Project kick-off: hydraulic radial arm drilling machine

Repair shops and steelwork builders need holes in parts too heavy to shift under a fixed spindle. They want the spindle to travel to the hole, and to drill, ream, spot-face and tap there. We will build 120 a year for the middle of the market.

Targets:
- Drill 45 mm in solid structural steel, with 16 kN of feed force and 450 N m at the slow speeds. Tools have Morse 5 shanks.
- Reach holes from 400 to 1400 mm from the column's face, half a turn to either side.
- The spindle nose must rise to 1050 mm above the base and come down to 350 mm. Power feed runs over at least 280 mm.
- At least twelve speeds from 30 to 1800 rpm, and twelve feeds from 0.05 to 2.8 mm a turn. The operator chooses the next pair during a cut.
- The arm rises under power at 1 m/min or more.
- Column and head lock within one second. All locks, and the arm's height, must hold if the supply fails.
- Work bolts to 28 mm T-slots in the base, or to a raised table of at least 550 x 450 mm with 22 mm slots.
- Coolant is collected and reused.

Limits: base within 2.6 x 1.2 m, 3.1 m of headroom with the arm at any height, and 4 tonnes for one crane lift. The floor takes anchor bolts. The supply is 380 V, three-phase, fused at 20 A. Electrics follow IEC 60204-1. Expect two shifts among chips, oil and coolant.

We have machining, gear-cutting, grinding, sheet-metal and paint shops. Foundries, forges, heat treaters, moulders and the usual component dealers are within reach.

The designer's answer:

**What the drill does to the column**

I start at the cutting edge. A 45 mm drill at 0.3 mm a turn needs about 2000 N/mm² x 45² x 0.3 / 8 = 152 N m. At 20 m/min it turns at 141 rpm, so it takes 2.2 kW. A 4 kW motor leaves room for gearbox losses. The 450 N m is for large tools at slow speeds, and I rate the spindle at 500 N m and 18 kN.

The thrust tries to lift the arm. At the brief's limits that is 16 kN at 1400 + 175 mm from the column's axis, or 25 kN m. With the arm raised, about 1 m of column stands free between its lower clamp and the middle of the arm's barrel. A cast tube of 300 mm outside and 246 mm inside would lean 1.0 mm per metre. At 350 over 296 mm it leans 0.6, so I take 350.

The arm could swing and slide directly on one fixed column. Then every swing would drag the long barrel round under its tilting load, and the lift screw would have to travel round too. Instead an outer column turns on a fixed inner one, on ball bearings at both ends. The barrel, 652 mm long, only slides. A plate spring holds the released column 0.2 mm off a cone at its foot, and clamping pulls it down onto that cone.

**Locks that need no pressure**

A plain cylinder giving 22 kN at 45 bar would need a 79 mm bore, and would let go with the pressure. Springs released by oil would hold, but need pressure whenever anything moves. I use toggles: a 45 mm piston pushes with 7.1 kN, straightens two pairs of 30 mm links and leaves them 0.6 mm past centre. One clamp design, with its own plunger at the head, serves column, arm and head.

At the column a lever raises 22 kN to 22 x 176/93 = 41.6 kN. The spring takes about 4 kN of that, and full drill thrust relieves 18 more. With friction of 0.1 on a 15° cone of 172 mm mean radius, the 20 kN left hold about 1.3 kN m. Spindle torque asks for 0.5. At the barrel, a yoke draws two M16 bolts together across the slit. At the head, the plunger lifts a wedge gib under the dovetail, which pulls the saddle down on its ways.

**Lifting and traversing**

A Tr30x6 screw hangs from a thrust bearing in the cap. Its lead angle is 4.0°, against a friction angle of 5.3° at 0.09, so at that friction the arm stays up without power. Oil can bring the friction below 0.07, where the arm would sink, so the lift motor has a spring-closed brake of 10 N m. A 1400 rpm motor through 20/42 and 16/54 gives 197 rpm, or 1.18 m/min. Lifting 20 kN takes about 45 N m, and a friction clutch slips at 70 if the arm jams. A safety nut follows 6 mm under the bronze working nut.

The head rolls on two track rollers along a hardened bar. A 16-tooth pinion, an idler and a rack move it 100 mm for each turn of the handwheel.

**Sixteen speeds, chosen ahead**

An inverter with a two-range gearbox would be simpler. But 4 kW at 450 N m means 85 rpm, and 1800 rpm is 21 times that, so each range would have to hold full power over 4.6 to 1. An ordinary motor does so over about 2 to 1, so it would have to be more than twice as strong. Four sliding two-speed stages give sixteen speeds from small gears. Steps are about 1.25 from 64 to 806 rpm and 1.6 at the ends. Four more stages give sixteen feeds from 0.04 to 3.2 mm a turn.

Two dials turn valve spools that store the next choice. Only at stop can the control lever be pressed down, and oil then slides the clusters. The forward clutch next drags lightly to roll blocked teeth into mesh. Plate clutches give forward and reverse for tapping, and a spring closes the brake when its oil pressure goes.

At 500 N m the last gear, 68 teeth of module 3, carries 500/0.102 = 4.9 kN. Over 18 mm of face its 17-tooth mate sees about 300 MPa at the root, which calls for case-hardened teeth.

The feed ends in a worm and a 62-tooth wheel, then a 13-tooth pinion on the quill's rack. A ball coupling is set to slip at 13.5 N m, or 18 kN at the quill. The depth dial's cam lifts a rod that parts the worm from its gears. A spring pulling on a scroll balances the quill.

**Materials and how they are made**

At 120 a year, sand castings suit base, columns, arm and head: patterns are affordable, and cores make the ribs, gutter and coolant sump. The heavily loaded ones are GJL-300. They ask for core openings, rounded corners and machined faces that the cutter can reach. The arm's barrel, way seats and nut seat are cut in one setting, so they stay square to each other.

Gearbox and lift gears are 20MnCr5, hobbed and case-hardened. The double gears therefore leave 14 to 22 mm between rims for the hob. Gearbox shafts, quill and feed shaft are 31CrMoV9, nitrided and ground. Lift nuts and worm wheel are bronze. Plates, panels and cabinet are laser-cut sheet. I buy motors, pumps, solenoid valves, bearings, seals, switchgear, handwheels and the lamp.

The worm wheel's teeth are cut with a worm hob made for this worm. Milling them to the worm's form would take four hours each, as I estimate, or 480 hours a year, and the hob saves most of that.

**Putting it together**

Base, inner column, bearings and outer column go up first. The arm is lowered over the column, then come the column clamp, lift screw, cap and lift gears. Cabinet and clamp power unit hang behind the arm. The head is built on the bench, with its shafts meshed in a fixture and lowered in together. It runs onto the ways from the arm's tip, and the outer stops follow. Lid, lift motor, doors and table come last.

**Check against the brief**

- 45 mm in steel: to be tested; the power sum allows it.
- 16 kN feed: to be tested, because the coupling's 18 kN setting depends on friction in the worm.
- 450 N m: to be tested, as the slip coupling that the spindle needs is set only 50 N m higher and will vary. The motor has enough for it at the three slowest speeds, 26, 40 and 64 rpm; above them the motor's power sets the limit.
- Morse 5: met, by the taper bored in the spindle's nose.
- Reach: met, 347 to 1599 mm from the column's face.
- Half a turn each way: not shown yet. Bearings and slip ring allow it, but whether the coolant hose, 2370 mm from pump to arm, follows round the column with the arm at the top has to be tried.
- Nose height: met, 1193 mm with the quill up and 293 with it down.
- Feed stroke: met, 315 mm with the depth dial uncoupled. Coupled, the trip cam's nose takes part of the dial's turn, so that is to be tested.
- Speeds and feeds: met, sixteen of each, 26 to 2015 rpm and 0.04 to 3.2 mm, both preselected.
- Lift speed: met, 1.18 m/min.
- Locking within a second: to be tested. Two pistons take 32 cm³ and the pump gives 93 cm³/s, so 0.34 s plus the motor's start.
- Holding without supply: met, by the toggles for whatever is clamped, and by the lift motor's brake for an arm stopped in mid-lift. The screw alone would need thread friction above 0.07, and oil can bring it lower. Even without friction, 20 kN turn the screw with 20 x 6 / 2π = 19 N m, against the slip clutch's 70, and the motor with 19 / 7.1 = 2.7 N m, against the brake's 10.
- T-slots and table: met, 28 and 22 mm; the table is 620 x 500.
- Coolant: met, by gutter, sump and pump; flow to be tested.
- Base: met, 2357 x 1017 mm with its draft.
- Headroom: met, 2801 mm over the spindle motor with the arm at the top.
- Mass: met, 3500 kg dry.
- Supply: met, 14.8 A with all motors running, and under half an ampere for the control transformer.
- IEC 60204-1: missed. The main switch sits 464 mm above the floor, and the standard asks for 600 to 1900. It must move up, with the coolant switch beside it, and their new place has to be worked out; the rest is to be tested.
- Two shifts among chips, oil and coolant: not shown. At 16 kN the spindle's thrust bearing 51108, rated at about 26 kN, lasts (26/16)³ = 4.3 million turns, or 500 h at 141 rpm. Its life over a usual mix of cuts has to be worked out, and wipers and seals tested.
- Middle-market price: not costed.

Some weak spots are left, and those that can hurt someone must go. At the three slowest speeds the motor's rated power gives more than 500 N m, and neither clutch nor relay prevents it; the operator must follow the chart. Protection against this overload is missed. A coupling between the last gear and the spindle must slip at 500 N m, ahead of the feed's take-off so that the feed stops too; its size has to be worked out, and the head may grow taller. The tool has no guard, and nothing catches the quill if a balance rope breaks. Both needs are missed. The head needs an adjustable guard whose switch stops the motor, with the run-on to be tested; its mount, its reach over long and short tools and the switch's place in the circuit have to be worked out. Beside each rope it needs a second that can hold alone, on a wider drum; that moves the scroll and the spring's can, and the room for them has to be worked out. Only the coolant hose limits repeated turns of the arm, which can tear it off, so a stop that ends the swing at half a turn either way has to be designed. While shifting, the clutch's drag limits torque but not speed, so the lever must be let go once the spindle moves. The guard must keep hands away meanwhile. The base must be anchored before the arm is swung, or the machine can tip. So each machine comes with a brace that blocks the swing, and a tag on it says that it stays until the anchor bolts are tight. It is an upright of 60 x 60 x 5 steel tube on a foot plate, bolted into the base's front T-slot and to the two M12 holes in the arm's front. That slot lies 210 mm in front of the column's axis, so the arm is braced about 7° to the front, where the tube stands over the slot and the arm still lies well within the base's width. If the base leans by 5° on its way, the arm's 20 kN, at most 1 m out, push the brace with 20 x 0.087 / 1.285 = 1.4 kN and bend it with about 80 MPa. The model shows the machine set up, so without the brace.

The model that follows lacks the spindle's slip coupling, the guard, the second ropes, the stop for the arm's swing and the higher place for the main and coolant switches, and can't be released without them.

design.py (build123d, millimetres) builds the pieces and their assembly, and ends with product, the parts list, where each made piece names the folder of its shop programs. Its other words: bodies: what moves as one, the first standing still; joins: how the copies of a body hold; joints: a tree, each at 0 in the pose drawn; stops: copies that meet at the end of a range; loops: pins that close a linkage; couples: gears, screws, belts and cables; followers: pushed along until they touch; springs: their two ends; cables: drawn only; order: each copy with the way it comes from, and how far; show: about six seconds of the product at work; stands: false if it is held, hung or bolted down; mounted: what a wall, door or bench holds; yearly: how many are made in a year; spec: the ratings, loads, sizes and flows of such a product; drives: what moves each axis; tools: tool points with their payload; harnesses: wires and cables with their ends, holds and runs, cut to length; fills: oil, gas, sand, potting or vacuum in a vessel, not drawn; tolerances: datums, sizes and fits that matter, by piece. Part 1 of 12:

FILE: design.py
"""Hydraulic radial arm drilling machine, 50 mm x 1600 mm."""

import math
from collections import namedtuple
from functools import cache
from itertools import pairwise

from build123d import *


def toward(start, length, angle):
    """The point that lies so far from start, at that angle."""
    return (start[0] + length * math.cos(math.radians(angle)), start[1] + length * math.sin(math.radians(angle)))


def heading(start, end):
    return math.degrees(math.atan2(end[1] - start[1], end[0] - start[0]))


def between(a, from_a, b, from_b, side):
    """The centre of a gear that meshes with those at a and b."""
    span = math.dist(a, b)
    return toward(a, from_a, heading(a, b) + side * math.degrees(math.acos((from_a**2 + span**2 - from_b**2) / (2 * from_a * span))))


def circle_of(count, radius, start=0, centre=(0, 0)):
    return [toward(centre, radius, start + 360 * k / count) for k in range(count)]


def grid(us, vs):
    return [(u, v) for u in us for v in vs]


def title(stage):
    return stage[0].upper() + stage[1:]


def centres(module, teeth):
    return module * sum(teeth) / 2


def meshed(driver, driven, teeth, turn=0):
    """How far the driven gear is turned, so that a gap faces the driver's tooth."""
    line = heading(driver, driven)
    return (line + 180 - ((turn - line) * teeth[0] + 180) / teeth[1]) % (360 / teeth[1])


# ---------------------------------------------------------------- fits and standards
RUN, TIGHT, SNUG = 0.05, 0.04, 0.012  # on the diameter: running fit, press fit, bearing seat
BACKLASH = 0.08  # times the module
G_1_8, G_1_4, G_1_8_SEAT = 9.73, 13.16, 15  # ISO 228, and the flat on which a fitting seals
LEAD_IN, GREASE_WAY, NIPPLE_SINK = 1, 3.5, 11
CAST_EDGE, CUT_EDGE, SHEET_EDGE, CREST_EDGE = 2, 1, 0.4, 0.25  # chamfers where a hand comes: cast round a face that is milled, cut, on sheet, on a thread
SEAL_LEAD, CLUTCH_LEAD = 20, 2  # O-rings enter their bores over cones: their angle, and their length in the clutch
CLEAR = {3: 3.4, 4: 4.5, 5: 5.5, 6: 6.6, 8: 9, 10: 11, 12: 13.5, 16: 17.5, 24: 26}
SINK = {4: 8, 5: 10, 6: 11, 8: 15, 10: 18, 12: 20}
T_SLOT_28, T_SLOT_22 = (28, 46, 20, 52), (22, 37, 16, 42)  # ISO 299: throat, head room, its height, floor
SPLINE_20, SPLINE_28, SPLINE_30, SPLINE_32 = (16, 20, 4), (23, 28, 6), (26, 30, 6), (26, 32, 6)  # ISO 14, six flanks: root, outside, width
SPLINE_RELIEF = 0.4
KEYS = {16: (5, 5, 3), 19: (6, 6, 3.5), 20: (6, 6, 3.5), 22: (6, 6, 3.5), 24: (8, 7, 4), 28: (8, 7, 4), 50: (14, 9, 5.5), 55: (16, 10, 6)}  # DIN 6885: width, height, depth in the shaft
DETENT_BALL, DETENT_SEAT, DEEP_SEAT = 4.5, 3.5, 4  # the ball of an M8 spring plunger, and the holes in which it holds 80 N and 140 N
CLIP_GROOVES = {16: 15.2, 20: 19, 22: 21, 28: 26.6, 30: 28.6, 32: 30.3, 50: 47, 55: 52}  # DIN 471: the groove's diameter
CLIP_T = {16: 1, 20: 1.2, 22: 1.2, 28: 1.5, 30: 1.5, 32: 1.5, 50: 2, 55: 2}  # the ring's thickness
CLIP_GROOVE_W = {1: 1.1, 1.2: 1.3, 1.5: 1.6, 2: 2.15}  # the groove's width, by that thickness
SLOTTED_NUTS = {20: (32, 6, 1), 30: (45, 7, 1.5), 35: (52, 8, 1.5), 60: (80, 11, 2)}  # DIN 981: outside, height, pitch
BEARINGS = {"6002": (15, 32, 9), "6004": (20, 42, 12), "6006": (30, 55, 13), "6007": (35, 62, 14), "6008": (40, 68, 15), "6010": (50, 80, 16),
            "6020": (100, 150, 24), "6204": (20, 47, 14), "6205": (25, 52, 15), "7204": (20, 47, 14), "61852": (260, 320, 28),
            "51108": (40, 60, 13), "51120": (100, 135, 25), "51206": (30, 52, 16), "NUTR25": (25, 52, 25)}
Motor = namedtuple("Motor", "flange circle spigot hole thick body cowl cowl_from length shaft shaft_length key_at key")
MOTOR_112 = Motor(250, 215, 180, 14.5, 14, 170, 214, 256, 376, 28, 60, 35, 32)  # IEC 112 B5
MOTOR_90 = Motor(200, 165, 130, 12, 12, 136, 176, 185, 370, 24, 50, 30, 32)  # IEC 90 B5, with a brake under its cowl
MOTOR_80 = Motor(200, 165, 130, 12, 12, 122, 158, 150, 240, 19, 40, 28, 18)  # IEC 80 B5

# ---------------------------------------------------------------- base and table
BASE_X, BASE_HALF, BASE_H, BASE_CORNER = (-350, 2000), 505, 200, 90
BASE_WALL, BASE_DECK, BASE_RIB = 20, 28, 16
BASE_BAYS_X, BASE_BAYS_Y = (300, 580, 860, 1140, 1420, 1700, 1987), (-492, -210, 0, 210, 492)  # ribs
BASE_SLOTS, SLOT_FROM, SLOT_MOUTH = (-210, 0, 210), 300, 97
GUTTER_RIM, GUTTER_W = 17, 62
SLOT_RUN = (SLOT_FROM + 30, BASE_X[1] - GUTTER_RIM - 20)
DRAINS, DRAIN_D = grid([221], (-434, 434)), 108
ANCHORS, ANCHOR_POCKET = grid((-283, 265), (-315, 315)) + grid([1840], (-365, 365)), 74
BAR_POCKETS = grid((-315, 315), [45])  # for a pinch bar, in the end behind the column
SUMP_LID, COOLANT_PUMP = (100, -388), (-150, 402)
PUMP_SCREWS = circle_of(4, 56, 45)
HATCH_OPENING, HATCH_T, HATCH_SCREWS = 260, 3, circle_of(6, 137)  # under the column and in its cap
TABLE_L, TABLE_W, TABLE_H, TABLE_WALL, TABLE_FOOT, TABLE_EDGE = 620, 500, 500, 20, 38, 2
TABLE_AT = (1128, 160)
TABLE_TOP_SLOTS, TABLE_FRONT_SLOTS = (-165, 0, 165), (212, 410)
TABLE_BOLTS = grid((-275, 275), [y - TABLE_AT[1] for y in BASE_SLOTS[1:]])
TABLE = Pos(*TABLE_AT, BASE_H)

# ---------------------------------------------------------------- column; heights from the floor
COLUMN_D, COLUMN_BORE, COLUMN_TOP = 350, 296, 2100
FOOT_D, FOOT_FLAT, FOOT_TOP, FOOT_BOLTS = 670, 277, 252, circle_of(6, 285, 30)
CONE_LOW, CONE_HIGH = (182, 690), (162, 765)  # the clamping cone
BAND_D, BAND_SEAT, BAND_Z, BAND_H = 424, 400, 688, 100
LOWER_BEARING_Z, THRUST_Z, UPPER_BEARING_Z, WELL_Z = 772, 1900, 1950, 2000
STEM_Z, STEM_L, LEVER_Z, LEVER_ARM, POST_ARM = 1916, 299, 2155, 83, 93
SLIP_RING_SEAT, SLIP_RING_SCREW = 36, 7  # the bore in the stem's top, and its set screw's depth under the rim
BRUSH_POST, SPRING_SCREWS, SPRING_TOP = (-100, 0), circle_of(3, 114, 100), 1933
SWITCH_BOX_W, SWITCH_BOX_H, SWITCH_BOX_CORNER, SWITCH_BOX_Y, SWITCH_BOX_Z, SWITCH_DOOR_T = 306, 284, 34, -290, 474, 10
SWITCH_DOOR_SCREWS, SWITCH_PLATE_SCREWS = grid([141], (-82, 82)), grid((-93, 0, 93), (-79, 79))
MAIN_SWITCH, COOLANT_SWITCH = (5, -10), (-70, -14)
SWITCH_NOTCH = (3.2, 12.85)  # IEC 60947-5-1, at the 22.5 hole: width, and reach from its centre
SWITCH_HINGES, SWITCH_DOOR_EDGE, HINGE_OPENS = (-72, 48), 1.5, 100
SWITCH_SEAL_T, MAINS_INLET = 2, (-240, SWITCH_BOX_Z + 80)
FOOT_RIB_Y, FOOT_EARTH, FOOT_CLIP, DOOR_EARTH, DOOR_CLIP = -190, (-114, 520), (-114, 470), (50, -78), (-45, -78)
MAINS_GLAND, FOOT_OUTLET = Pos(-SWITCH_BOX_W / 2, *MAINS_INLET) * Rot(0, -90, 0), Rot(0, 0, 130) * Pos(250, 0, 430) * Rot(0, 90, 0)
SWITCH_DOOR = Pos(0, SWITCH_BOX_Y, SWITCH_BOX_Z) * Rot(90, 0, 0)

# ---------------------------------------------------------------- cap and lift drive; heights from the column's top
CAP = Pos(0, 0, COLUMN_TOP)
CAP_R, CAP_SKIRT, CAP_H, CAP_WALL, CAP_LID_T, NOSE_Z = 187, 19, 205, 13, 15, 63
CAP_NOSE = [(340, 55), (346, 228), (60, 348), (-110, 290)]
CAP_SCREWS = circle_of(8, 161, 22.5)
CAP_LID_SCREWS = [toward((0, 0), 168, a) for a in (180, 225, 270, 315)] + [(320, 66), (325, 214), (60, 326), (-96, 272)]
CAP_DOWELS = [toward((0, 0), 168, 235), (255, 243)]
CAP_GLASS_BACK, CAP_GLASS_Z = 108, 110
CAP_CONDUIT, CONDUIT_D = (-40, 262), 38
CAP_FILLER, CAP_DRAIN, LID_BOSS_D, LID_REBATE, FLANGE_D = (290, 105), (305, 190), 56, 6, 130
LIFT_SCREW, LIFT_D, LIFT_LEAD, LIFT_TURNS, LIFT_THREAD_TOP = (250, 115), 30, 6, 126, -16  # Tr30x6
LIFT_ROOT, LIFT_FLOOR, LIFT_CHAMFER = 23, 2, 4  # the threads of screw and nuts end in chamfers that pass their roots
LIFT_END = LIFT_THREAD_TOP - LIFT_TURNS * LIFT_LEAD
# Slip clutch: disc springs squeeze the lift gear between two splined plates with 12 kN. It slips at 70 N m, and lifting takes 44.
SLIP_Z, SLIP_PLATE_T, LINING_T, LIFT_GEAR_W = 122, 10, 1, 22
LIFT_GEAR_Z, SLIP_TOP = SLIP_Z + SLIP_PLATE_T + LINING_T, SLIP_Z + 2 * (SLIP_PLATE_T + LINING_T) + LIFT_GEAR_W
SLIP_SPLINE = (SLIP_Z + 2, SLIP_TOP - 1)
LIFT_FIRST, LIFT_SECOND = (2, (20, 42)), (2.5, (16, 54))  # module and teeth
LIFT_COUNTER = toward(LIFT_SCREW, centres(*LIFT_SECOND), 115)
LIFT_MOTOR = toward(LIFT_COUNTER, centres(*LIFT_FIRST), 175)
COUNTER_TURN = meshed(LIFT_SCREW, LIFT_COUNTER, LIFT_SECOND[1][::-1])
COUNTER_GEAR_TURN = meshed(LIFT_MOTOR, LIFT_COUNTER, LIFT_FIRST[1])
SCREW_FLANGE_SCREWS, NUT_FLANGE_SCREWS, LIFT_NUT_SCREWS = circle_of(6, 50), circle_of(6, 50, 30), circle_of(2, 23)

# ---------------------------------------------------------------- toggle clamp, the same for column, arm and head
# Each is set to 22 kN. At 45 bar the piston closes it with 7.1 kN (it takes 4.3) and draws it back over centre with 4.9 kN (it takes 2.6; 4.4 if dry).
# Nitrided links turn on hardened pins in molybdenum paste, at 120 MPa.
CLAMP_BAR, HEAD_BAR = 45, 20
TOGGLE_L, TOGGLE_PIVOT, PAST_CENTRE, CLAMP_STROKE, CLAMP_BORE, PLUNGER_D, CLAMP_H = 30, 28, 0.6, 10, 45, 44, 140
TOGGLE_PIN, TOGGLE_T, TONGUE_T, KNEE_HOLE, CLAMP_PLUG_D = 12, 7.8, 8, 14, 48
KNEE_SLOT = ((0.8, -PAST_CENTRE), 2)  # middle and length of the eye in the piston
TOGGLE_LEAN = math.degrees(math.asin(PAST_CENTRE / TOGGLE_L))
TOGGLE_RISE = math.sqrt(TOGGLE_L**2 - PAST_CENTRE**2)
KNEE_Z, TOGGLE_TOP, CLAMP_AXIS = TOGGLE_PIVOT + TOGGLE_RISE, TOGGLE_PIVOT + 2 * TOGGLE_RISE, TOGGLE_PIVOT + TOGGLE_L
CLAMP_SCREWS, CLAMP_PORTS, CLAMP_PORT_Z = grid([-44], (-15, 15)), grid((43, 66), [0]), 94
CLAMP_WINDOW, HOLDER_SCREWS = (22.5, 16, 100, 8.5), grid([0], (-25.25, 25.25))  # window: half its width, floor, roof, radius
ALONG_PISTON = Pos(0, 0, CLAMP_AXIS) * Rot(0, 90, 0)

# ---------------------------------------------------------------- arm; heights from the middle of the ways
ARM_Z, LIFT_RANGE = 1320, (-15, 570)
ARM = Pos(0, 0, ARM_Z)
BARREL_D, BARREL_Z, SLIT, WIPER_H = 410, (-487, 165), 6, 15
BARREL_RELIEF, LUG_FLOOR = (-300, -20), -206
WIPER_SCREWS = circle_of(6, 190, 30)
FELT_D, FELT_T = 366, 8
WIPER_OUTSIDE, WIPER_INSIDE = [(200, 0), (200, WIPER_H - 2), (198, WIPER_H)], [(FELT_D / 2, 0), (FELT_D / 2, FELT_T), (176, FELT_T), (176, WIPER_H)]
ARM_TIP, ARM_FRONT, ARM_BACK, ARM_TOP, ARM_WALL, WEB_Y = 2200, -14, 230, 90, 18, 42
ARM_KINK, ARM_TIP_BACK, ARM_EYES = 1470, 150, [(400, 110), (1570, 130)]
WEB_ROOT, WEB_TIP, WEB_BEVEL = (205, -416), (2185, -136), 16
BRACE_HOLES = grid([1285], (-50, 50))  # for the transport brace
ARM_BAYS = (330, 640, 950, 1260, 1570, 1880, 2175)  # ribs
WAY_Y, WAY_FROM, WAY_OUT, WAY_IN, WAY_DEEP = -20, 384, 124, 71, 50
DOVETAIL, LIP_PLAY = [(6, -WAY_OUT), (28, -102)], 0.1  # 45 degrees, from the ways' face
WAY_SEATS = [(WAY_Y, WAY_Y + WAY_DEEP, WAY_IN, WAY_OUT), (WAY_Y, WEB_Y, -WAY_OUT, -WAY_IN)]
WAY_SCREWS_X = [WAY_FROM + 44 + 216 * k for k in range(9)]
RACK_FROM, RACK_TEETH, RACK_PITCH_Z = 470, 216, -121
RACK_SCREWS = grid([RACK_FROM + 38 + 256 * k for k in range(6)], [-109.5])
HEAD_STOPS, HEAD_STOP_D = grid((377, 2176), [0]), 26
NUT_SEAT, LIFT_NUT_L, SAFETY_NUT_L = 146, 78, 30
LUG_X, LUG_Z, LUG_HALF, LUG_SEAT = -305, -161, 308, 40
ARM_BOLT_X, ARM_BOLT_Y, ARM_BOLT_SPAN, ARM_BOLT_SEAT = -236, -92, 258, 36
ARM_BOLTS = grid([ARM_BOLT_X], (LUG_Z - ARM_BOLT_SPAN, LUG_Z + ARM_BOLT_SPAN))
LUG_REAR = [(114, LUG_HALF), (114, 232), (256, 98)]
LUG_COVER_SCREWS = [(y, LUG_Z + side * z) for y, z in ((22, 290), (107, 270), (249, 74)) for side in (-1, 1)]
BARREL_PLATE_T, BARREL_PLATE, RATING_PLATE = 1, (-58, 315, 102), (-199, 122, 90)  # height on the barrel, width, depth
OILER, OILER_SCREWS = (-200, -100), grid((-40, 40), [0])
OIL_POINTS = {"barrel": (210, (0, 138)), "nut": (190, (LIFT_SCREW[0], 122))}  # the face's y, and the place on it
LUG_INLET = (197, LUG_Z + 55)
LUG_PLUGS = [(ARM_BOLT_X + v, LUG_Z + u) for u, v in [(0, 0), *CLAMP_SCREWS]]  # a key reaches the clamp's screws through them
COLUMN_CLAMP = Pos(0, -LEVER_ARM, WELL_Z)
ARM_CLAMP = ARM * Location(Plane((ARM_BOLT_X, LUG_SEAT, LUG_Z), x_dir=(0, 0, 1), z_dir=(0, 1, 0)))

# ---------------------------------------------------------------- behind the arm
CABINET_W, CABINET_H, CABINET_DEEP, CABINET_T, CABINET_AT = 600, 440, 200, 2, (450, -100)
CABINET_SCREWS, GEAR_PLATE_SCREWS, CABINET_HINGES = grid((-230, 230), (-160, 160)), grid((-260, 260), (-175, 175)), (-140, 140)
CABINET_LIP, DOOR_DEEP, DOOR_LOCK = 22, 20, (CABINET_W / 2 - 55, 0)
CABINET_GLANDS = {"cap": (25, "+X", (-10, 150)), "barrel": (16, "+X", (-60, 55)), "lug": (16, "+X", (-100, 55)),
                  "head": (32, "-X", (175, 145)), "motor": (16, "-X", (74, 150))}
CABINET_EARTH, CABINET_DOOR_EARTH = (-180, 110), (-200, -150)
CABINET = ARM * Location(Plane((CABINET_AT[0], ARM_BACK, CABINET_AT[1]), x_dir=(-1, 0, 0), z_dir=(0, 1, 0)))
CABINET_DOOR, GEAR_PLATE = CABINET * Pos(0, 0, CABINET_DEEP), CABINET * Pos(0, 0, CABINET_T + 17)
RAIL_L, RAIL_RISE, RAILS = 360, 25, grid([-70], (-166, -38, 107.5))
DUCTS, DUCT_W, DUCT_H, DUCT_L, RISER_DUCT, RISER_L = grid([-70], (-109.5, 33.5, 181)), 33, 100, 356, (128, 35), 324
DUCT_SLOTS, RISER_SLOTS = tuple(range(-150, 151, 50)), (*(y - RISER_DUCT[1] for _, y in DUCTS), 70)
RAIL_SCREWS = [(x + side * (RAIL_L / 2 - 10), y) for x, y in RAILS for side in (-1, 1)]
DUCT_SCREWS = [(x + side * 125, y) for x, y in DUCTS for side in (-1, 1)] + [(RISER_DUCT[0], RISER_DUCT[1] + side * 125) for side in (-1, 1)]
TRANSFORMER, TRANSFORMER_FEET = (205, 105), grid((-40, 40), (-48, 48))
Device = namedtuple("Device", "wide high deep poles rail xs")
SWITCHGEAR = {"Main breaker": Device(54, 82, 68, 3, 2, [-220]), "Branch breaker": Device(54, 82, 68, 3, 2, [-120]), "Control breaker": Device(18, 82, 68, 1, 2, [-70, -20, 30]),
              "Timer": Device(22.5, 82, 90, 4, 2, [80]), "Contactor": Device(45, 78, 86, 6, 1, [-220, -120, -70, -20, 30]),
              "Spindle overload relay": Device(45, 70, 80, 4, 1, [-170]), "Clamp overload relay": Device(45, 70, 80, 4, 1, [80]),
              "Terminal strip": Device(160, 48, 40, 32, 0, [-170]), "Motor terminals": Device(20, 48, 40, 4, 0, [-70]), "Barrel terminals": Device(45, 48, 40, 9, 0, [-20]),
              "Cap terminals": Device(55, 48, 40, 11, 0, [30]), "Earth terminals": Device(38, 48, 40, 6, 0, [80])}
TANK_L, TANK_W, TANK_H, TANK_LID_T, TANK_AT = 360, 216, 124, 12, (1090, -255)
TANK = ARM * Pos(TANK_AT[0], ARM_BACK + TANK_W / 2, TANK_AT[1])
TANK_TOP = TANK * Pos(0, 0, TANK_H + TANK_LID_T)
TANK_SCREWS, TANK_LID_SCREWS = grid((-196, 196), (25, 95)), grid((-168, 168), (-96, 96))
TANK_GASKET_T, TANK_GLASS, TANK_DRAIN, TANK_FILLER = 1, (90, 80), (-90, 17), (22, 84)
CLAMP_MOTOR, MANIFOLD, MANIFOLD_SCREWS = (-62, 0), (110, 0), grid((-37, 41), (-75, 25))
MANIFOLD_X, MANIFOLD_Y, MANIFOLD_H = (-68, 50), (-86, 100), 56
BLOCK = TANK_TOP * Pos(*MANIFOLD)
GALLERIES = {"P": (-52, 25, 34), "T": (-22, -25, 18)}  # x, y of its feed, height; the pump drives P to clamp and T to release
OUTLETS, RELIEF_DRAIN_Y = {"A": 14, "B": 38}, 82
PUMP_END, PUMP_PORT_Z, PIPE_D, PIPE_WALL, PIPE_BEND = 50, -72, 8, 1, 20
VALVE_SCREWS = [(-20.25, 15.5), (20.25, 16.25), (20.25, -16.25), (-20.25, -15.5)]  # ISO 4401 NG6
VALVE_PORTS, VALVE_PIN = {"P": (1.25, -10.4), "T": (1.25, 10.4), "A": (-7.55, 0), "B": (9.95, 0)}, (12.75, -16.25)
VALVES = grid([0], (-50, 0, 50))  # for arm, column and head

# ---------------------------------------------------------------- brackets, limit switches and fittings
Angle = namedtuple("Angle", "width thick foot screws reach holes")  # holes: place across the leg, diameter
CAP_ANGLE, ARM_ANGLE = Angle(56, 4, 45, grid((-16, 16), [30]), 90, [(0, 32.5)]), Angle(56, 4, 45, grid((-16, 16), [30]), 130, [(0, 32.5)])
HEAD_ANGLE, DOOR_ANGLE = Angle(56, 5, 290, grid([0], (215, 275)), 42, [(0, 32.5)]), Angle(40, 3, 40, grid((-11, 11), [27]), 45, [(0, 12.3)])
LIMIT_ANGLE = Angle(90, 3, 40, grid((-15, 15), [27]), 70, [(-30, 12.3), (0, 14), (30, 12.3)])
CAP_BRACKET = Location(Plane((CABINET_W / 2, -150, 150), x_dir=(0, 0, -1), z_dir=(1, 0, 0)))  # on the cabinet
DOOR_BRACKET = Location(Plane((CABINET_W / 2 - CABINET_T, 140, 195), x_dir=(0, 1, 0), z_dir=(-1, 0, 0)))  # in the cabinet
ARM_BRACKET = Location(Plane((1420, ARM_BACK, -10), x_dir=(-1, 0, 0), z_dir=(0, 1, 0)))  # on the arm
LIMIT_BRACKET = Location(Plane((60, ARM_BACK, 53), x_dir=(1, 0, 0), z_dir=(0, 1, 0)))  # on the arm
HEAD_BRACKET = Location(Plane((110, 525, 205), x_dir=(1, 0, 0), z_dir=(0, 0, -1)))  # under the gearbox
SWITCH_TIP, SWITCH_TRAVEL, LIMIT_PRESS, DOOR_PRESS, HOLDER_T = 29, 11, 6, 3, 3
TONGUE_END, CLAMP_PRESS = -13, 9  # the piston's tongue presses its switch over the second step only once the toggles have passed centre
TRIP_ROD, TRIP_ROD_D, TRIP_ROD_L, DOG_T = (LIMIT_BRACKET.position.X, ARM_BACK + LIMIT_ANGLE.reach), 12, 850, 12
LIMIT_Z = ARM_Z + LIMIT_BRACKET.position.Z
TRIP_DOGS = [Pos(*TRIP_ROD, LIMIT_Z - LIMIT_ANGLE.thick + SWITCH_TIP + LIFT_RANGE[1] - LIMIT_PRESS), Pos(*TRIP_ROD, LIMIT_Z - SWITCH_TIP + LIFT_RANGE[0] + LIMIT_PRESS) * Rot(0, 180, 0)]
FITTING_L, FITTING_SOCKET, ELBOW_Z, TUBE_FITTING_L = 22, 8, 13, 14

# ---------------------------------------------------------------- head; x from its middle, y from the ways' face, z from their middle
HEAD_X, TRAVERSE_RANGE = 682, (-100, 1165)
HEAD = ARM * Pos(HEAD_X, WAY_Y, 0)
HEAD_FRONT, HEAD_BOTTOM, HEAD_HALF, HEAD_HALF_LOW, HEAD_FACE_HALF, HEAD_WALL = -330, -308, 220, 207, 201, 14
HEAD_REAR, FLOOR_Z = 330, (205, 230)
TIERS = (317, 441, 535)  # tops of housing, gearbox frame and cover
CEILING, SHAFT_FOOT = 505, 228  # the shafts' shoulders
END_FLOAT = 0.5  # the bearings are pressed on their shafts and slide into floor and cover, between whose shoulders they have this play
TIER_SCREWS, TIER_DOWELS = grid((-196, 196), (-298, 0, 298)), [(-213, -150), (213, 150)]
ROLLERS, ROLLER_THROW = grid((-160, 160), [WAY_OUT + 26]), Pos(1, 0)
ROLLER_BORES = [(x + ROLLER_THROW.position.X, z) for x, z in ROLLERS]
ROLLER_Y, ROLLER_ROOM = (1.5, 26.5), (-1, 29)  # track rollers that bear 37 kN standing; weight and clamp put 20 kN on one at most
ROLLER_BOSS_D = 29  # the pin slides through the roller's standing inner ring, and its shoulder holds that against this boss
WAY_WIPER_T = 13
HEAD_CLAMP_AT, LEDGE_X, LEDGE_T = (100, 30, -290), (35, HEAD_HALF_LOW), 32
HEAD_CLAMP = HEAD * Pos(*HEAD_CLAMP_AT)
GIB_L, GIB_Z, GIB_BACK, GIB_FLOOR, GIB_ROOT = 124, -135, 38, -141, 5
GIB_SLOT = [(0, -WAY_OUT), (0, GIB_FLOOR, GIB_ROOT), (GIB_BACK, GIB_FLOOR, GIB_ROOT), (GIB_BACK, -WAY_OUT)]  # y and z
GIB_HOOKS, GIB_SLOT_X = [(-200, -100, -165), (14, 86, -168), (114, HEAD_HALF_LOW, -168)], (-200, 172)  # from, to and underside
GUIDE_GIB_X, GIB_PLAY, GIB_SEAT = -150, 0.04, (10.5, 5)  # seat, for a screw's tip: width and depth
# The clamp's gib rides on the plunger's nose by a ramp. A screw in the head's right side moves it 6 each way, which sets its height by 0.6.
GIB_RAMP, GIB_RAMP_L, GIB_RAMP_DEEP, PLUNGER_NOSE_D = 6, 38, 2.5, 24
GIB_SCREW, GIB_SCREW_L, GIB_COLLAR, GIB_POCKET = (150, 24, -128), 70, (12, 6), 16.5
TRAVERSE_BUFFER = (HEAD_X + TRAVERSE_RANGE[1] + HEAD_HALF_LOW + HEAD_STOP_D / 2, 48)
STOP_NOTCH = (-230, HEAD_STOPS[0][0] + HEAD_STOP_D / 2 - HEAD_X - TRAVERSE_RANGE[0], -18, 18, 5)  # the inner stop enters the housing here
FACE = HEAD * Pos(0, HEAD_FRONT, 0) * Rot(90, 0, 0)
PANEL_HALF, PANEL_T, CHART_Z, PANEL_Z = 197, 2, (19, 192), (-303, 18)
CHART_SCREWS, PANEL_SCREWS = grid((-189, 189), (27, 184)), grid((-189, 189), (-296, 8))
STRIP_X, STRIP_Z, BUTTON_X = (117, 195), (-289, 0), 157
STRIP_SCREWS = grid((123, 189), (-283, -144, -6))
PILOT_LAMPS = grid((BUTTON_X - 18, BUTTON_X, BUTTON_X + 18), [-20])
SELECTOR_Z, BUTTON_PITCH = -42, 30.5
BUTTONS = [(BUTTON_X, SELECTOR_Z - BUTTON_PITCH * k) for k in range(7)] + [(BUTTON_X, -260)]
WHITE_BUTTONS = (1, 2, 3, 5, 6)
BUTTON_JOBS = ["clamp selector", "release button", "clamp button", "start button", "stop button", "raise button", "lower button", "emergency stop"]
MODEL_PLATE_Z, MODEL_PLATE_SCREWS, HEAD_GLASS_Z = 378, grid((-165, 165), [0]), 253
SPINDLE, NOSE_D, NOSE_END, QUILL_D, QUILL_TOP, STROKE = (-78, -115), 76, -497, 90, 195, 315
MT5_D, MT5_TAPER, MT5_DEEP = 44.399, 0.0526, 135  # Morse 5, ISO 296
QUILL_KEY_Z, QUILL_KEY_D, GUARD_H, GUARD_SCREWS = 45, 24, 176, circle_of(3, 32, 90)
NOSE_SEAL, NOSE_BEARING_Z = (50, 68, 8), HEAD_BOTTOM + 10
THRUST_BEARING_Z = NOSE_BEARING_Z + 32
QUILL_NIPPLE = (4 - QUILL_D / 2, [(0, THRUST_BEARING_Z + 6.5)])  # reached with the quill run down
SPINDLE_THREAD_TOP, SPINDLE_SPLINE, FEED_SPLINE = QUILL_TOP + 17, (QUILL_TOP + 22, TIERS[2] + GUARD_H - 16), (356, 461)
NOSE_SLOTS = [(NOSE_END + 143, 44, 16.2), (NOSE_END + 60, 42, 13)]  # for drift and cotter: middle, length, width
FEED_AXIS = (-26, -159)
FEED = HEAD * Pos(FEED_AXIS[0], 0, FEED_AXIS[1]) * Rot(90, 0, 0)  # z points at the operator
QUILL_MODULE, QUILL_PINION, QUILL_SHIFT = 3, 13, 0.3
FEED_SHOULDER = 70  # behind it the feed shaft runs in a full-complement roller bearing, greased and shielded, whose crowned ring rocks as the shaft bends
FEED_BEARING_Z = FEED_SHOULDER - BEARINGS["NUTR25"][2]
QUILL_PITCH_LINE = FEED_AXIS[0] - SPINDLE[0] - QUILL_MODULE * (QUILL_PINION / 2 + QUILL_SHIFT)
QUILL_TEETH, QUILL_RACK_TOP, QUILL_FLAT = 38, FEED_AXIS[1] + 35.5 * math.pi * QUILL_MODULE, (FEED_AXIS[1] - 26, FEED_AXIS[1] + STROKE + 24)
# The worm turns against the spindle and is left-handed, so a drill that turns clockwise is fed down.
WORM_MODULE, WORM_D, WHEEL_TEETH, WHEEL_D = 2.5, 35, 62, 163
WORM_CENTRES = (WORM_MODULE * WHEEL_TEETH + WORM_D) / 2
WHEEL_W, WHEEL_HUB_D, WHEEL_HUB_L, WHEEL_KEY_Z = 24, 100, 38, 247
WORM_LEAD, WORM_FLOOR = math.pi * WORM_MODULE, 1.8
WORM_SPAN = (FEED_AXIS[1] - 4 * WORM_LEAD, FEED_AXIS[1] + 4 * WORM_LEAD)
WORM = (FEED_AXIS[0] + WORM_CENTRES, -240)
GREASE_PIPE_D, GREASE_PIPE_BORE, GREASE_PIPE_L, GREASE_PIPE_AT, NIPPLE_X = 12, 5, 117, (WORM[1], FEED_AXIS[1] + 20), 208  # from the right wall to the worm
WAY_NIPPLES, WAY_GREASE_X, RACK_NIPPLE = grid([-12], (-85, 85)), 170, (SPINDLE[1] - 44, [(SPINDLE[0] + 38, 70)])
# The fine feed wheel hangs loose on a circlip, so power feed doesn't drive it. Pushed up, its slots take a cross pin in the worm shaft.
FINE_WHEEL_Z, FINE_HUB_L, FINE_PIN_Z, FINE_PUSH = -353, 26, -3, 5  # pin and push
WORM_BEARINGS, WORM_SPIGOT = (-304, -90), 70
OVERLOAD_Z, OVERLOAD_DROP, OVERLOAD_HUB_D, OVERLOAD_RING_T = 60, 1.5, 26, 8
OVERLOAD_BALLS, OVERLOAD_BALL, OVERLOAD_BALL_SEAT = circle_of(6, 18.5, 30), 8, 5.7  # they bear at 45 degrees
ENGAGE_PIVOT, ENGAGE_FINGER, ENGAGE_LIFT = (-46, -14), 14.5, 4  # from the worm's axis and the head's underside
ENGAGE_LEVER = HEAD * Pos(WORM[0], WORM[1] + ENGAGE_PIVOT[0], HEAD_BOTTOM + ENGAGE_PIVOT[1]) * Rot(90, 0, 0)
ENGAGE_ROD, ENGAGE_FOOT = (WORM[0], WORM[1] + ENGAGE_PIVOT[0] + ENGAGE_FINGER + 2), HEAD_BOTTOM - 22
ENGAGE_DETENT_Z, ENGAGE_FORK_Z, ENGAGE_PIN_Z = WORM_BEARINGS[1] + 12, OVERLOAD_Z + 29, OVERLOAD_Z + 50
ENGAGE_BITE = 2.4  # the dogs part just as the rod's detent snaps over, at one depth under any load
FEED_FLANGE_SCREWS, DIAL_HOUSING_SCREWS, WORM_FLANGE_SCREWS = circle_of(4, 91, 45), circle_of(3, 47.5, 90), circle_of(4, 43, 45)
LEVER_ANGLE, LEVER_RAKE, LEVER_PIVOT, LEVER_L, LEVER_FINGER, LEVER_BALL = 47.5, 20, (42, 425), 190, 19, 14
LEVER_HUB = FEED * Rot(0, 0, LEVER_ANGLE)
FEED_LEVERS = [LEVER_HUB * Rot(0, 0, turn) * Pos(LEVER_PIVOT[0], 0, LEVER_PIVOT[1]) * Rot(0, 90 - LEVER_RAKE, 0) for turn in (0, 180)]
HANDWHEEL_D, HANDWHEEL_Z, SPOKE_ANGLE = 236, 478, 42
INDEX_ANGLE, INDEX_R = 130, 122
INDEX_SCREWS = [toward((0, 0), INDEX_R, INDEX_ANGLE + side * 9) for side in (-1, 1)]
LEVER_SLOT = (-7.1, 7.1, 407, 445, 5)
FEED_CLUTCH_TRAVEL, FEED_DETENT_Z = 4.5, 431
# The feed clutch's teeth are pointed, so it closes at any depth; under the points their flanks lean, and so take off most of the friction.
# At 18 kN the two levers open it with 120 N in all; it stays shut by itself while friction is over 0.07.
SERRATIONS, SERRATION_BORE, SERRATION_POINT, SERRATION_GAP, SERRATION_MOUTH, SERRATION_LEAN = 36, 36, 1.2, 5.3, 9.5, 10  # the last three in degrees
HUB_SERRATION, SLEEVE_SERRATION = (352, 356), (360.5, 356.5)  # floor and tips
# The feed clutch turns the depth dial through an idler, a toothed sleeve and a pinion, once in the quill's stroke. A knurled nut draws the pinion's face teeth into the sleeve's:
# with it slack, the dial turns to any depth in steps of 1. Pulled out, they leave the dial standing, and the feed doesn't trip.
DIAL_MODULE, DIAL_TEETH, DIAL_TRAIN_ANGLE = 1, (56, 44, 17, 144), -66.5
DIAL_IDLER, DIAL_PINION = (toward((0, 0), centres(DIAL_MODULE, pair), DIAL_TRAIN_ANGLE) for pair in (DIAL_TEETH[:2], DIAL_TEETH[2:]))
DIAL_IDLER_TURN = meshed((0, 0), DIAL_IDLER, DIAL_TEETH[:2], LEVER_ANGLE)
DIAL_PINION_TURN = meshed(DIAL_IDLER, DIAL_PINION, DIAL_TEETH[1:3], DIAL_IDLER_TURN)
DIAL_GEAR_TURN = meshed(DIAL_PINION, (0, 0), DIAL_TEETH[2:], DIAL_PINION_TURN)
DIAL_GEAR_Z, DIAL_IDLER_Z, DIAL_HUB_D, DIAL_PULL = (356.9, 363.5), (366, 372), 116, 7
DIAL_LOCK, DIAL_BOSS, DIAL_BOSS_TOP, DIAL_TICKS = (DIAL_PINION[1], 395), (-48, 52, -86, -56, 8), 404, 63  # a tick is 5 mm of stroke
DIAL_GEAR_ROOM, DIAL_CAM_ROOM = (54.5, 74.5), (84, 350)
DIAL_SLEEVE_D, DIAL_SLEEVE_Z, DIAL_LOCK_L, DIAL_THREAD_L = 14, 364.5, 14.3, 13
DIAL_FACE_TEETH, DIAL_FACE_BORE, DIAL_FACE_LEAN, DIAL_SLACK = (0.4, 0.3), 9, 20, 1  # floor and tips from their middle; the slack pinion drops back by 1
VERNIER = [INDEX_ANGLE + k * 0.8 * 360 / DIAL_TICKS for k in (-2, -1, 1, 2)]  # beside the index line; they read the dial to 1 mm
# At depth a cam in the dial's back rocks the trip shaft, which lifts the engage rod and so parts the worm from its gears: 300 N at full feed.
CAM_BASE, CAM_CREST, CAM_NOSE, CAM_ANGLE = 61, 66.5, 30, 268  # as drawn, the feed trips at a depth of 250
TRIP_AT, TRIP_NOTCH = (73, 0), (68, 98, -12, 8, 8)
TRIP_REACH = WORM[0] - FEED_AXIS[0] - TRIP_AT[0]
TRIP_SWING = 2 * math.degrees(math.atan(ENGAGE_LIFT / 2 / TRIP_REACH))
TRIP_ARMS = {"lifter": (-TRIP_SWING / 2, 3.5, 277), "feeler": (242, 8, 343.2)}  # two cross pins: angle, offset and z
TRIP_PEGS = [FEED_AXIS[1] - ENGAGE_LIFT / 2 + side * 5.05 for side in (-1, 1)]  # in the engage rod, on either side of the lifter
TRAVERSE_GEARS = (2, (16, 24))
IDLER_RISE = RACK_PITCH_Z - TRAVERSE_GEARS[1][1] - FEED_AXIS[1]
TRAVERSE_IDLER = (FEED_AXIS[0] - math.sqrt(centres(*TRAVERSE_GEARS) ** 2 - IDLER_RISE**2), FEED_AXIS[1] + IDLER_RISE)
IDLER_TURN = 90 - math.degrees((RACK_FROM + math.pi - HEAD_X - TRAVERSE_IDLER[0]) / TRAVERSE_GEARS[1][1])
BRACKET_SCREWS = grid((-13, 13), [-14])
TRAVERSE_PINION_TURN = meshed(TRAVERSE_IDLER, FEED_AXIS, TRAVERSE_GEARS[1][::-1], IDLER_TURN)
# Counterbalance: quill and spindle hang on a drum, and a spring in a can pulls on its scroll, whose arm shrinks as the pull grows.
# Two 7 x 19 ropes of 4.4 kN, with swaged nipples: 845 N at most, on 18 rope diameters. A nut under the head sets the spring for the tool, by 45 N each way.
QUILL_WEIGHT, DRUM_R, CAM_Y, ROPE_D = 315, 60, -199, 2.5  # N, with a drill of middling weight
DRUM, SCROLL_Z, SCROLL_CHEEK_T, SCROLL_SCREWS = (SPINDLE[0] - DRUM_R, 138), (18, 23), 2, circle_of(2, 16, 20)
DRUM_L = SCROLL_Z[1] + SCROLL_CHEEK_T
Spring = namedtuple("Spring", "wire outer coils free fitted")
BALANCE_SPRING, OVERLOAD_SPRING = Spring(5, 49, 28, 505, 345), Spring(4, 35, 5, 94, 65)  # 430 N at 2.67 N/mm; 510 N
BALANCE_RATE = 81500 * BALANCE_SPRING.wire**4 / (8 * (BALANCE_SPRING.outer - BALANCE_SPRING.wire) ** 3 * BALANCE_SPRING.coils)
BALANCE_PULL = [math.hypot(BALANCE_RATE * (BALANCE_SPRING.fitted - BALANCE_SPRING.free), math.sqrt(2 * BALANCE_RATE * QUILL_WEIGHT * STROKE * k / 10)) for k in range(11)]
SCROLL = [(QUILL_WEIGHT * DRUM_R / pull, 180 + math.degrees(STROKE / DRUM_R) * k / 10) for k, pull in enumerate(BALANCE_PULL)]  # the rope's radius and angle
BALANCE_STRETCH = (BALANCE_PULL[-1] - BALANCE_PULL[0]) / BALANCE_RATE
BALANCE_X, BALANCE_Z, BALANCE_L, BALANCE_CAN_D, CAN_MOUTH = DRUM[0] - 23, HEAD_BOTTOM + 28, BALANCE_SPRING.fitted, 55, 40
ROPE_SEATS, SPRING_EYE_Z = [(DRUM_R - 1.5, 135), (SCROLL[0][0], 168)], 33  # for the nipples: radius and angle on the drum, height on the eye
# A cap shuts the spring in its can. Let down by 24, the seat lands on it and the rope goes slack; 2 further, the nuts meet a pin in the tail.
ANCHOR_SCREWS, ANCHOR_FLANGE_T, SPRING_CAP_D, SPRING_CAP_L, SPRING_PIN_Z = circle_of(2, 34), 10, 52, 8, -45
CAN_FOOT = HEAD_BOTTOM - BALANCE_Z - ANCHOR_FLANGE_T
PRESELECTOR, CONTROL_VALVE, CONTROL_ANGLE, PRESELECTOR_SCREWS = (-160, -262), (157, -252), 10, circle_of(3, 30, 90)
CONTROL_SCREWS = circle_of(3, 30, CONTROL_ANGLE - 90)  # clear of the lever's heel
CONTROL_SWING, SPEED_TICKS, FEED_TICKS = 35, (33, -22, -14), (28, -58, -48)
# The control lever swings from reverse through neutral, stop and neutral to forward. Only at stop does its gate let it be pressed down, to shift the gears.
# The spool's rings carry return oil and pressure in turn. A port lies between two of them, and a slot joins it to one or the other.
CONTROL_STEPS = {-CONTROL_SWING: ("reverse", "brake"), -CONTROL_SWING / 2: ("brake",), 0: (), CONTROL_SWING / 2: ("brake",), CONTROL_SWING: ("forward", "brake")}  # what gets pressure
CONTROL_PUSH, CONTROL_PUSHED = 4, ("shift", "brake")
# The lever rocks on a pin in the spool's axis, and its heel bears under the valve's flange: 40 N at the knob draw the spool down. Let go, a spring lifts it and the brake closes.
CONTROL_PIVOT_Z, CONTROL_HEEL, CONTROL_DIP, CONTROL_SPRING = -26, 29, 8, Spring(3, 37, 3, 42, 25)  # 120 to 147 N
# Pressed down, the spool also lays a throttle and a bleed under the forward port. They take 0.75 s to close up that clutch, so the clusters slide while the gears stand still.
# Only then does it drag, with 5 N m at 2.7 bar, and roll teeth that stand end to end into mesh; the spindle's first move is the sign to let go.
CREEP_THROTTLE, CREEP_BLEED = (4, 1, 0.2), 0.8  # the groove's length, width and depth, and the hole
CONTROL_BODY_D, CONTROL_BODY_L, CONTROL_PORT_R, CONTROL_PIN_Z, CONTROL_DETENT_Z = 52, 121, 24.8, 116, 115
STOP_GROOVE = (180, CONTROL_DETENT_Z + CONTROL_PUSH / 2, CONTROL_PUSH + DETENT_SEAT, DETENT_SEAT, 1.5)  # the detent runs along it at stop: angle, height, length, width, depth
CONTROL_CLIP_Z = CONTROL_BODY_L + CONTROL_SPRING.fitted
CONTROL_TOP = CONTROL_CLIP_Z + 5
CONTROL_RINGS, CONTROL_GALLERIES = [18 + 16 * k for k in range(6)], {"return": (0, 7), "pressure": (0, -7)}
CONTROL_LANDS = {"forward": 0, "reverse": 1, "brake": 2, "shift": 4}  # the ring under each port

CONTROL_PORTS = {**{name: (90, CONTROL_RINGS[k] + 7) for name, k in CONTROL_LANDS.items()},
                 **{name: (135, CONTROL_RINGS[k] - CONTROL_PUSH / 2) for k, name in enumerate(CONTROL_GALLERIES, 2)}}  # angle and height
CONTROL, CONTROL_SEALS = HEAD * Pos(*CONTROL_VALVE, HEAD_BOTTOM), (11, 103.5)
COOLANT_ROD, COOLANT_CLAMP_Z, COCK_Z = (-236, -230), -154, -215
NOZZLE_PATH, NOZZLE_D, NOZZLE_WALL, NOZZLE_BEND = [(0, 12), (0, -25), (28, -138), (66, -180)], 10, 1.5, 90
NOZZLE = HEAD * Pos(*COOLANT_ROD, COCK_Z - 67)
NOZZLE_TIP = NOZZLE * Pos(NOZZLE_PATH[-1][0], 0, NOZZLE_PATH[-1][1]) * Rot(0, 90 - heading(*NOZZLE_PATH[-2:]), 0)
HEAD_CONDUIT, HEAD_RAIL, HEAD_RAIL_L, HEAD_BACK_WALL = (110, 168), (100, 52), 140, 24
HEAD_STRIP = (100, 48, 40, 20, (-7, 7))  # its terminals: width, height, depth, number and inner rows
LAMP_Y, LAMP_Z, LAMP_FOOT_X = -180, -280, 216
LAMP = HEAD * Pos(LAMP_FOOT_X, LAMP_Y, LAMP_Z)
LAMP_SCREWS, LAMP_ELBOW = grid((-20, 20), (-18, 18)), (92, -16)

# ---------------------------------------------------------------- gearbox
# Spindle: 1440 rpm x 32/50 x 43/49 x four sliding stages = 26 to 2015 rpm in 16 steps.
# Feed: 70/54 x four sliding stages / 62 x 122.5 mm a turn of the pinion = 0.04 to 3.2 mm a turn in 16 steps.
INPUT_GEARS, FORWARD_GEARS, REVERSE_GEARS, TAKE_OFF_GEARS = (2, (32, 50)), (2, (43, 49)), (2, (39, 30, 45)), (2, (70, 54))
Stage = namedtuple("Stage", "module lower upper width z raised rod_angle")  # lower, upper: teeth of cluster and fixed gear; raised: the lower pair meshes
STAGES = {"speed A": Stage(2, (45, 45), (35, 55), 18, 375, True, 185), "speed B": Stage(2.5, (40, 32), (24, 48), 18, 257, True, 355),
          "speed C": Stage(2.5, (43, 34), (22, 55), 18, 356, False, 115), "speed D": Stage(3, (52, 33), (17, 68), 18, 236, False, 120),
          "feed A": Stage(1.5, (40, 50), (30, 60), 10, 394, True, 95), "feed B": Stage(1.5, (24, 60), (42, 42), 10, 313, False, 55),
          "feed C": Stage(1.5, (20, 64), (42, 42), 10, 250, False, 20), "feed D": Stage(1.5, (61, 39), (20, 80), 10, 394, False, 40)}
HOB_ROOM = {1.5: 14, 2: 16, 2.5: 19, 3: 22}  # between the two rims of a double gear, by module
SPAN = {name: centres(s.module, s.lower) for name, s in STAGES.items()}
SHAFT = {"I": (8, 170), "VII": SPINDLE, "XII": WORM}
SHAFT["II"] = toward(SHAFT["I"], centres(*INPUT_GEARS), 35)
SHAFT["III"] = toward(SHAFT["II"], centres(*FORWARD_GEARS), 305)
SHAFT["VI"] = toward(SPINDLE, SPAN["speed D"], 95)
SHAFT["V"] = toward(SHAFT["VI"], SPAN["speed C"], 20)
SHAFT["IV"] = between(SHAFT["III"], SPAN["speed A"], SHAFT["V"], SPAN["speed B"], 1)
SHAFT["VIII"] = toward(SPINDLE, centres(*TAKE_OFF_GEARS), 10)
SHAFT["IX"] = toward(SHAFT["VIII"], SPAN["feed A"], 25)
SHAFT["XI"] = toward(WORM, SPAN["feed D"], 45)
SHAFT["X"] = between(SHAFT["IX"], SPAN["feed B"], SHAFT["XI"], SPAN["feed C"], -1)
REVERSE_IDLER = between(SHAFT["II"], centres(2, REVERSE_GEARS[1][:2]), SHAFT["III"], centres(2, REVERSE_GEARS[1][1:]), 1)
STAGE_SHAFTS = dict(zip(STAGES, [("III", "IV"), ("IV", "V"), ("V", "VI"), ("VI", "VII"), ("VIII", "IX"), ("IX", "X"), ("X", "XI"), ("XI", "XII")]))
SEAT = {"II": SPLINE_28, "III": SPLINE_28, "IV": SPLINE_28, "V": SPLINE_28, "VI": SPLINE_32, "VII": 55, **dict.fromkeys(("VIII", "IX", "X", "XI", "XII"), SPLINE_20)}
SHAFT_BEARING = {name: {SPLINE_28: "6204", SPLINE_32: "6205", SPLINE_20: "6002", 55: "6010"}[seat] for name, seat in SEAT.items()}
SHAFT_SEATS = [(SHAFT[name], *BEARINGS[number][1:]) for name, number in SHAFT_BEARING.items()]  # place, diameter and width
THROW = {name: 2 * s.width + 0.5 for name, s in STAGES.items()}  # one pair is out of mesh before the other enters
DOUBLE_L = {name: 2 * s.width + HOB_ROOM[s.module] for name, s in STAGES.items()}
FIXED_Z = {name: (s.z + THROW[name] - 1, s.z + THROW[name] + DOUBLE_L[name] + 1) for name, s in STAGES.items()}  # the double gear, hub to hub
FORK_REACH = {18: 30, 10: 38}  # by the width of the gears
ROD_D, ROD_ROOM, ROD_GUIDE_L, CYLINDER_FLOOR = 14, (223, 510), 70, 10
ROD_FLAT, ROD_DETENT_Z = 5, 458  # the detent's nose lies on a flat and keeps the fork from swinging
DETENT_TURN = {name: -90 * (name == "speed B") for name in STAGES}  # it faces the cluster, or the side where a key reaches it
FORK_PIN_SIDE = {name: "-Y" if name in ("speed A", "feed B", "feed D") else "+Y" for name in STAGES}  # from which it is pressed in
# Each rod's foot is a differential piston. While gears are shifted, 20 bar on its ring draw it down with 200 N,
# unless the preselector also lets oil under it: then it rises with 300 N.
SHIFT_BORE, SHIFT_PISTON, SHIFT_GLAND_D, SHIFT_GLAND_L = 18, (17, 25), 21, 14
CYLINDER_L = {name: CYLINDER_FLOOR + SHIFT_PISTON[1] + THROW[name] + 6 + SHIFT_GLAND_L for name in STAGES}
SHIFT_PORTS = {name: {"up": 24, "down": CYLINDER_L[name] - SHIFT_GLAND_L - 3} for name in STAGES}
SHIFT_PORT_ANGLE = dict(zip(STAGES, (250, 270, 330, 10, 250, 180, 115, 270)))
# The preselector's block stands on the gearbox's floor. The rings of its spools carry return oil and pressure in turn;
# between each two lies the port of one stage, and a slot joins it to one or the other at each of a dial's 16 steps.
SELECTOR_BLOCK = HEAD * Pos(*PRESELECTOR, FLOOR_Z[1])
RING_PITCH, SELECTOR_FACE, SELECTOR_GALLERY, SELECTOR_SCREWS = 20, 40, (24, 13), grid([15], (-32, 32))
SELECTOR_SLOT, CONTROL_SLOT, SELECTOR_SPIGOT = (13, 3), (9, 2), (-20, (42 - RUN, -11.35), (38.6, -8.65), (42 - RUN, 1))
RINGS = [40 + RING_PITCH * k for k in range(len(STAGES) + 1)]
SELECTOR_PORTS = {name: {"up": (0, z + RING_PITCH / 2), "down": (SELECTOR_GALLERY[1], z)} for name, z in zip(STAGES, RINGS)}
SPOOL_RISE, SELECTOR_H, FEED_DRUM_TOP = FLOOR_Z[1] - HEAD_BOTTOM, RINGS[-1] + 24, RINGS[-1] + 36
SELECTOR_DETENTS, SPOOL_SEAL_Z = {"speed": 22, "feed": RINGS[-1] + 14}, {"speed": -10, "feed": RINGS[4] - 8}
FORK_RIM = {name: s.module * (max(s.lower[0], s.upper[0]) + 2) / 2 for name, s in STAGES.items()}
SHIFT_ROD = {name: toward(SHAFT[STAGE_SHAFTS[name][0]], FORK_RIM[name] + FORK_REACH[s.width], s.rod_angle) for name, s in STAGES.items()}
FORK_Z = {name: s.z + s.width / 2 + (s.upper[0] > s.lower[0]) * (THROW[name] + DOUBLE_L[name] - s.width) for name, s in STAGES.items()}  # with the cluster down
FORK_CRANK = {name: 78 * (z < ROD_ROOM[0] + CYLINDER_L[name]) for name, z in FORK_Z.items()}  # a low fork reaches down beside its cylinder
CLUTCH_Z, INPUT_Z, TAKE_OFF_Z, PLATE_T, PLATES = 300, 480, 476, 2, 4
# The gearbox is drawn running forward: that clutch is closed by 4.2 kN and bears 85 N m; the reverse clutch and the brake are open.
PLATE_GAP, PISTON_SEAL_Z, DRUM_PINS = 0.1, 13, circle_of(2, 30, 45)
WAVE_BORE, WAVE_D, WAVE_T, WAVE_FREE, WAVES = 28.5, 35, 0.8, 2.6, 3  # 440 N/mm: 180 N in the open pack, 270 N in the closed one
PACK_PLAY, CLUTCH_RING, CLUTCH_FEED_ANGLE, LUG_SLOT = 2 * PLATES * PLATE_GAP, (19, 33), 40, (30, 41, -6, 6)
CLUTCH_SPOT_D, CLUTCH_SPOT_DEEP = 5, 3  # they end short of the piston's inner seal
COLLAR_Z, COLLAR_H, COLLAR_ARM, COLLAR_ANGLE = CLUTCH_Z + 67.4, 40, 60, 135
COLLAR_PORTS, COLLAR_STAY = {"forward": 28, "reverse": 12}, toward(SHAFT["II"], COLLAR_ARM, COLLAR_ANGLE)
OIL_WAYS = {"forward": 4.5, "reverse": -4.5}  # the drillings in shaft II
CLUTCH_CLIPS = (SHAFT_FOOT, CLUTCH_Z - 66 - CLIP_T[20], CLUTCH_Z + 66, COLLAR_Z + COLLAR_H + 0.2)
# The brake on shaft III: 920 N on seven faces give 15 N m, and 20 bar lift it with 2.6 kN.
BRAKE_SPRING, BRAKE_Z, BRAKE_BASE_T, BRAKE_LUG_H, BRAKE_H, BRAKE_D, BRAKE_BORES = Spring(5.5, 42, 5, 82, 57), 256, 6, 18, 87, 73, (66, 52)
BRAKE_FEET, BRAKE_SCREWS = [toward((0, 0), 60, angle) for angle in (40, 165)], [toward((0, 0), 44, angle) for angle in (40, 165, 300)]
BRAKE_BACK = CLUTCH_Z + 47 - CLIP_T[28] - BRAKE_Z
BRAKE_PACK, BRAKE_PORT, BRAKE_SEALS = BRAKE_BACK - 3.5 - 7 * (PLATE_T + PLATE_GAP), (315, 36), (14, 50)
# The head's oil: pump, relief valve at 20 bar, control valve; what the relief valve spills goes to the spray pipe.
PUMP_PORTS, RELIEF_X = {"inlet": 13, "outlet": 50}, -54
# A spigot centres the pump. Its shaft floats on two crossed pins and takes up 1 of offset; the upper pin finds its slot through a V as the motor is lowered.
PUMP_SPIGOT, PUMP_FLOAT, PUMP_PIN_Z = (40, 4), 0.2, -22  # the pin's height is from the pinion's teeth
SPRAY_ANGLE, SPRAY_PATH, SPRAY_WALL, SPRAY_BEND = -50, [(0, 0), (0, 186), (290, 186)], 1.5, 24
SPRAY_JETS = [(45, 80), (110, -55), (140, 60), (165, 0), (230, -75), (270, -40)]  # how far along, and how far from plumb
FLOOR_PORTS = {"pressure": (194, -68), "forward": (194, -48), "reverse": (176, -68), "brake": (176, -48), "shift": (140, -250), "return": (170, -250)}
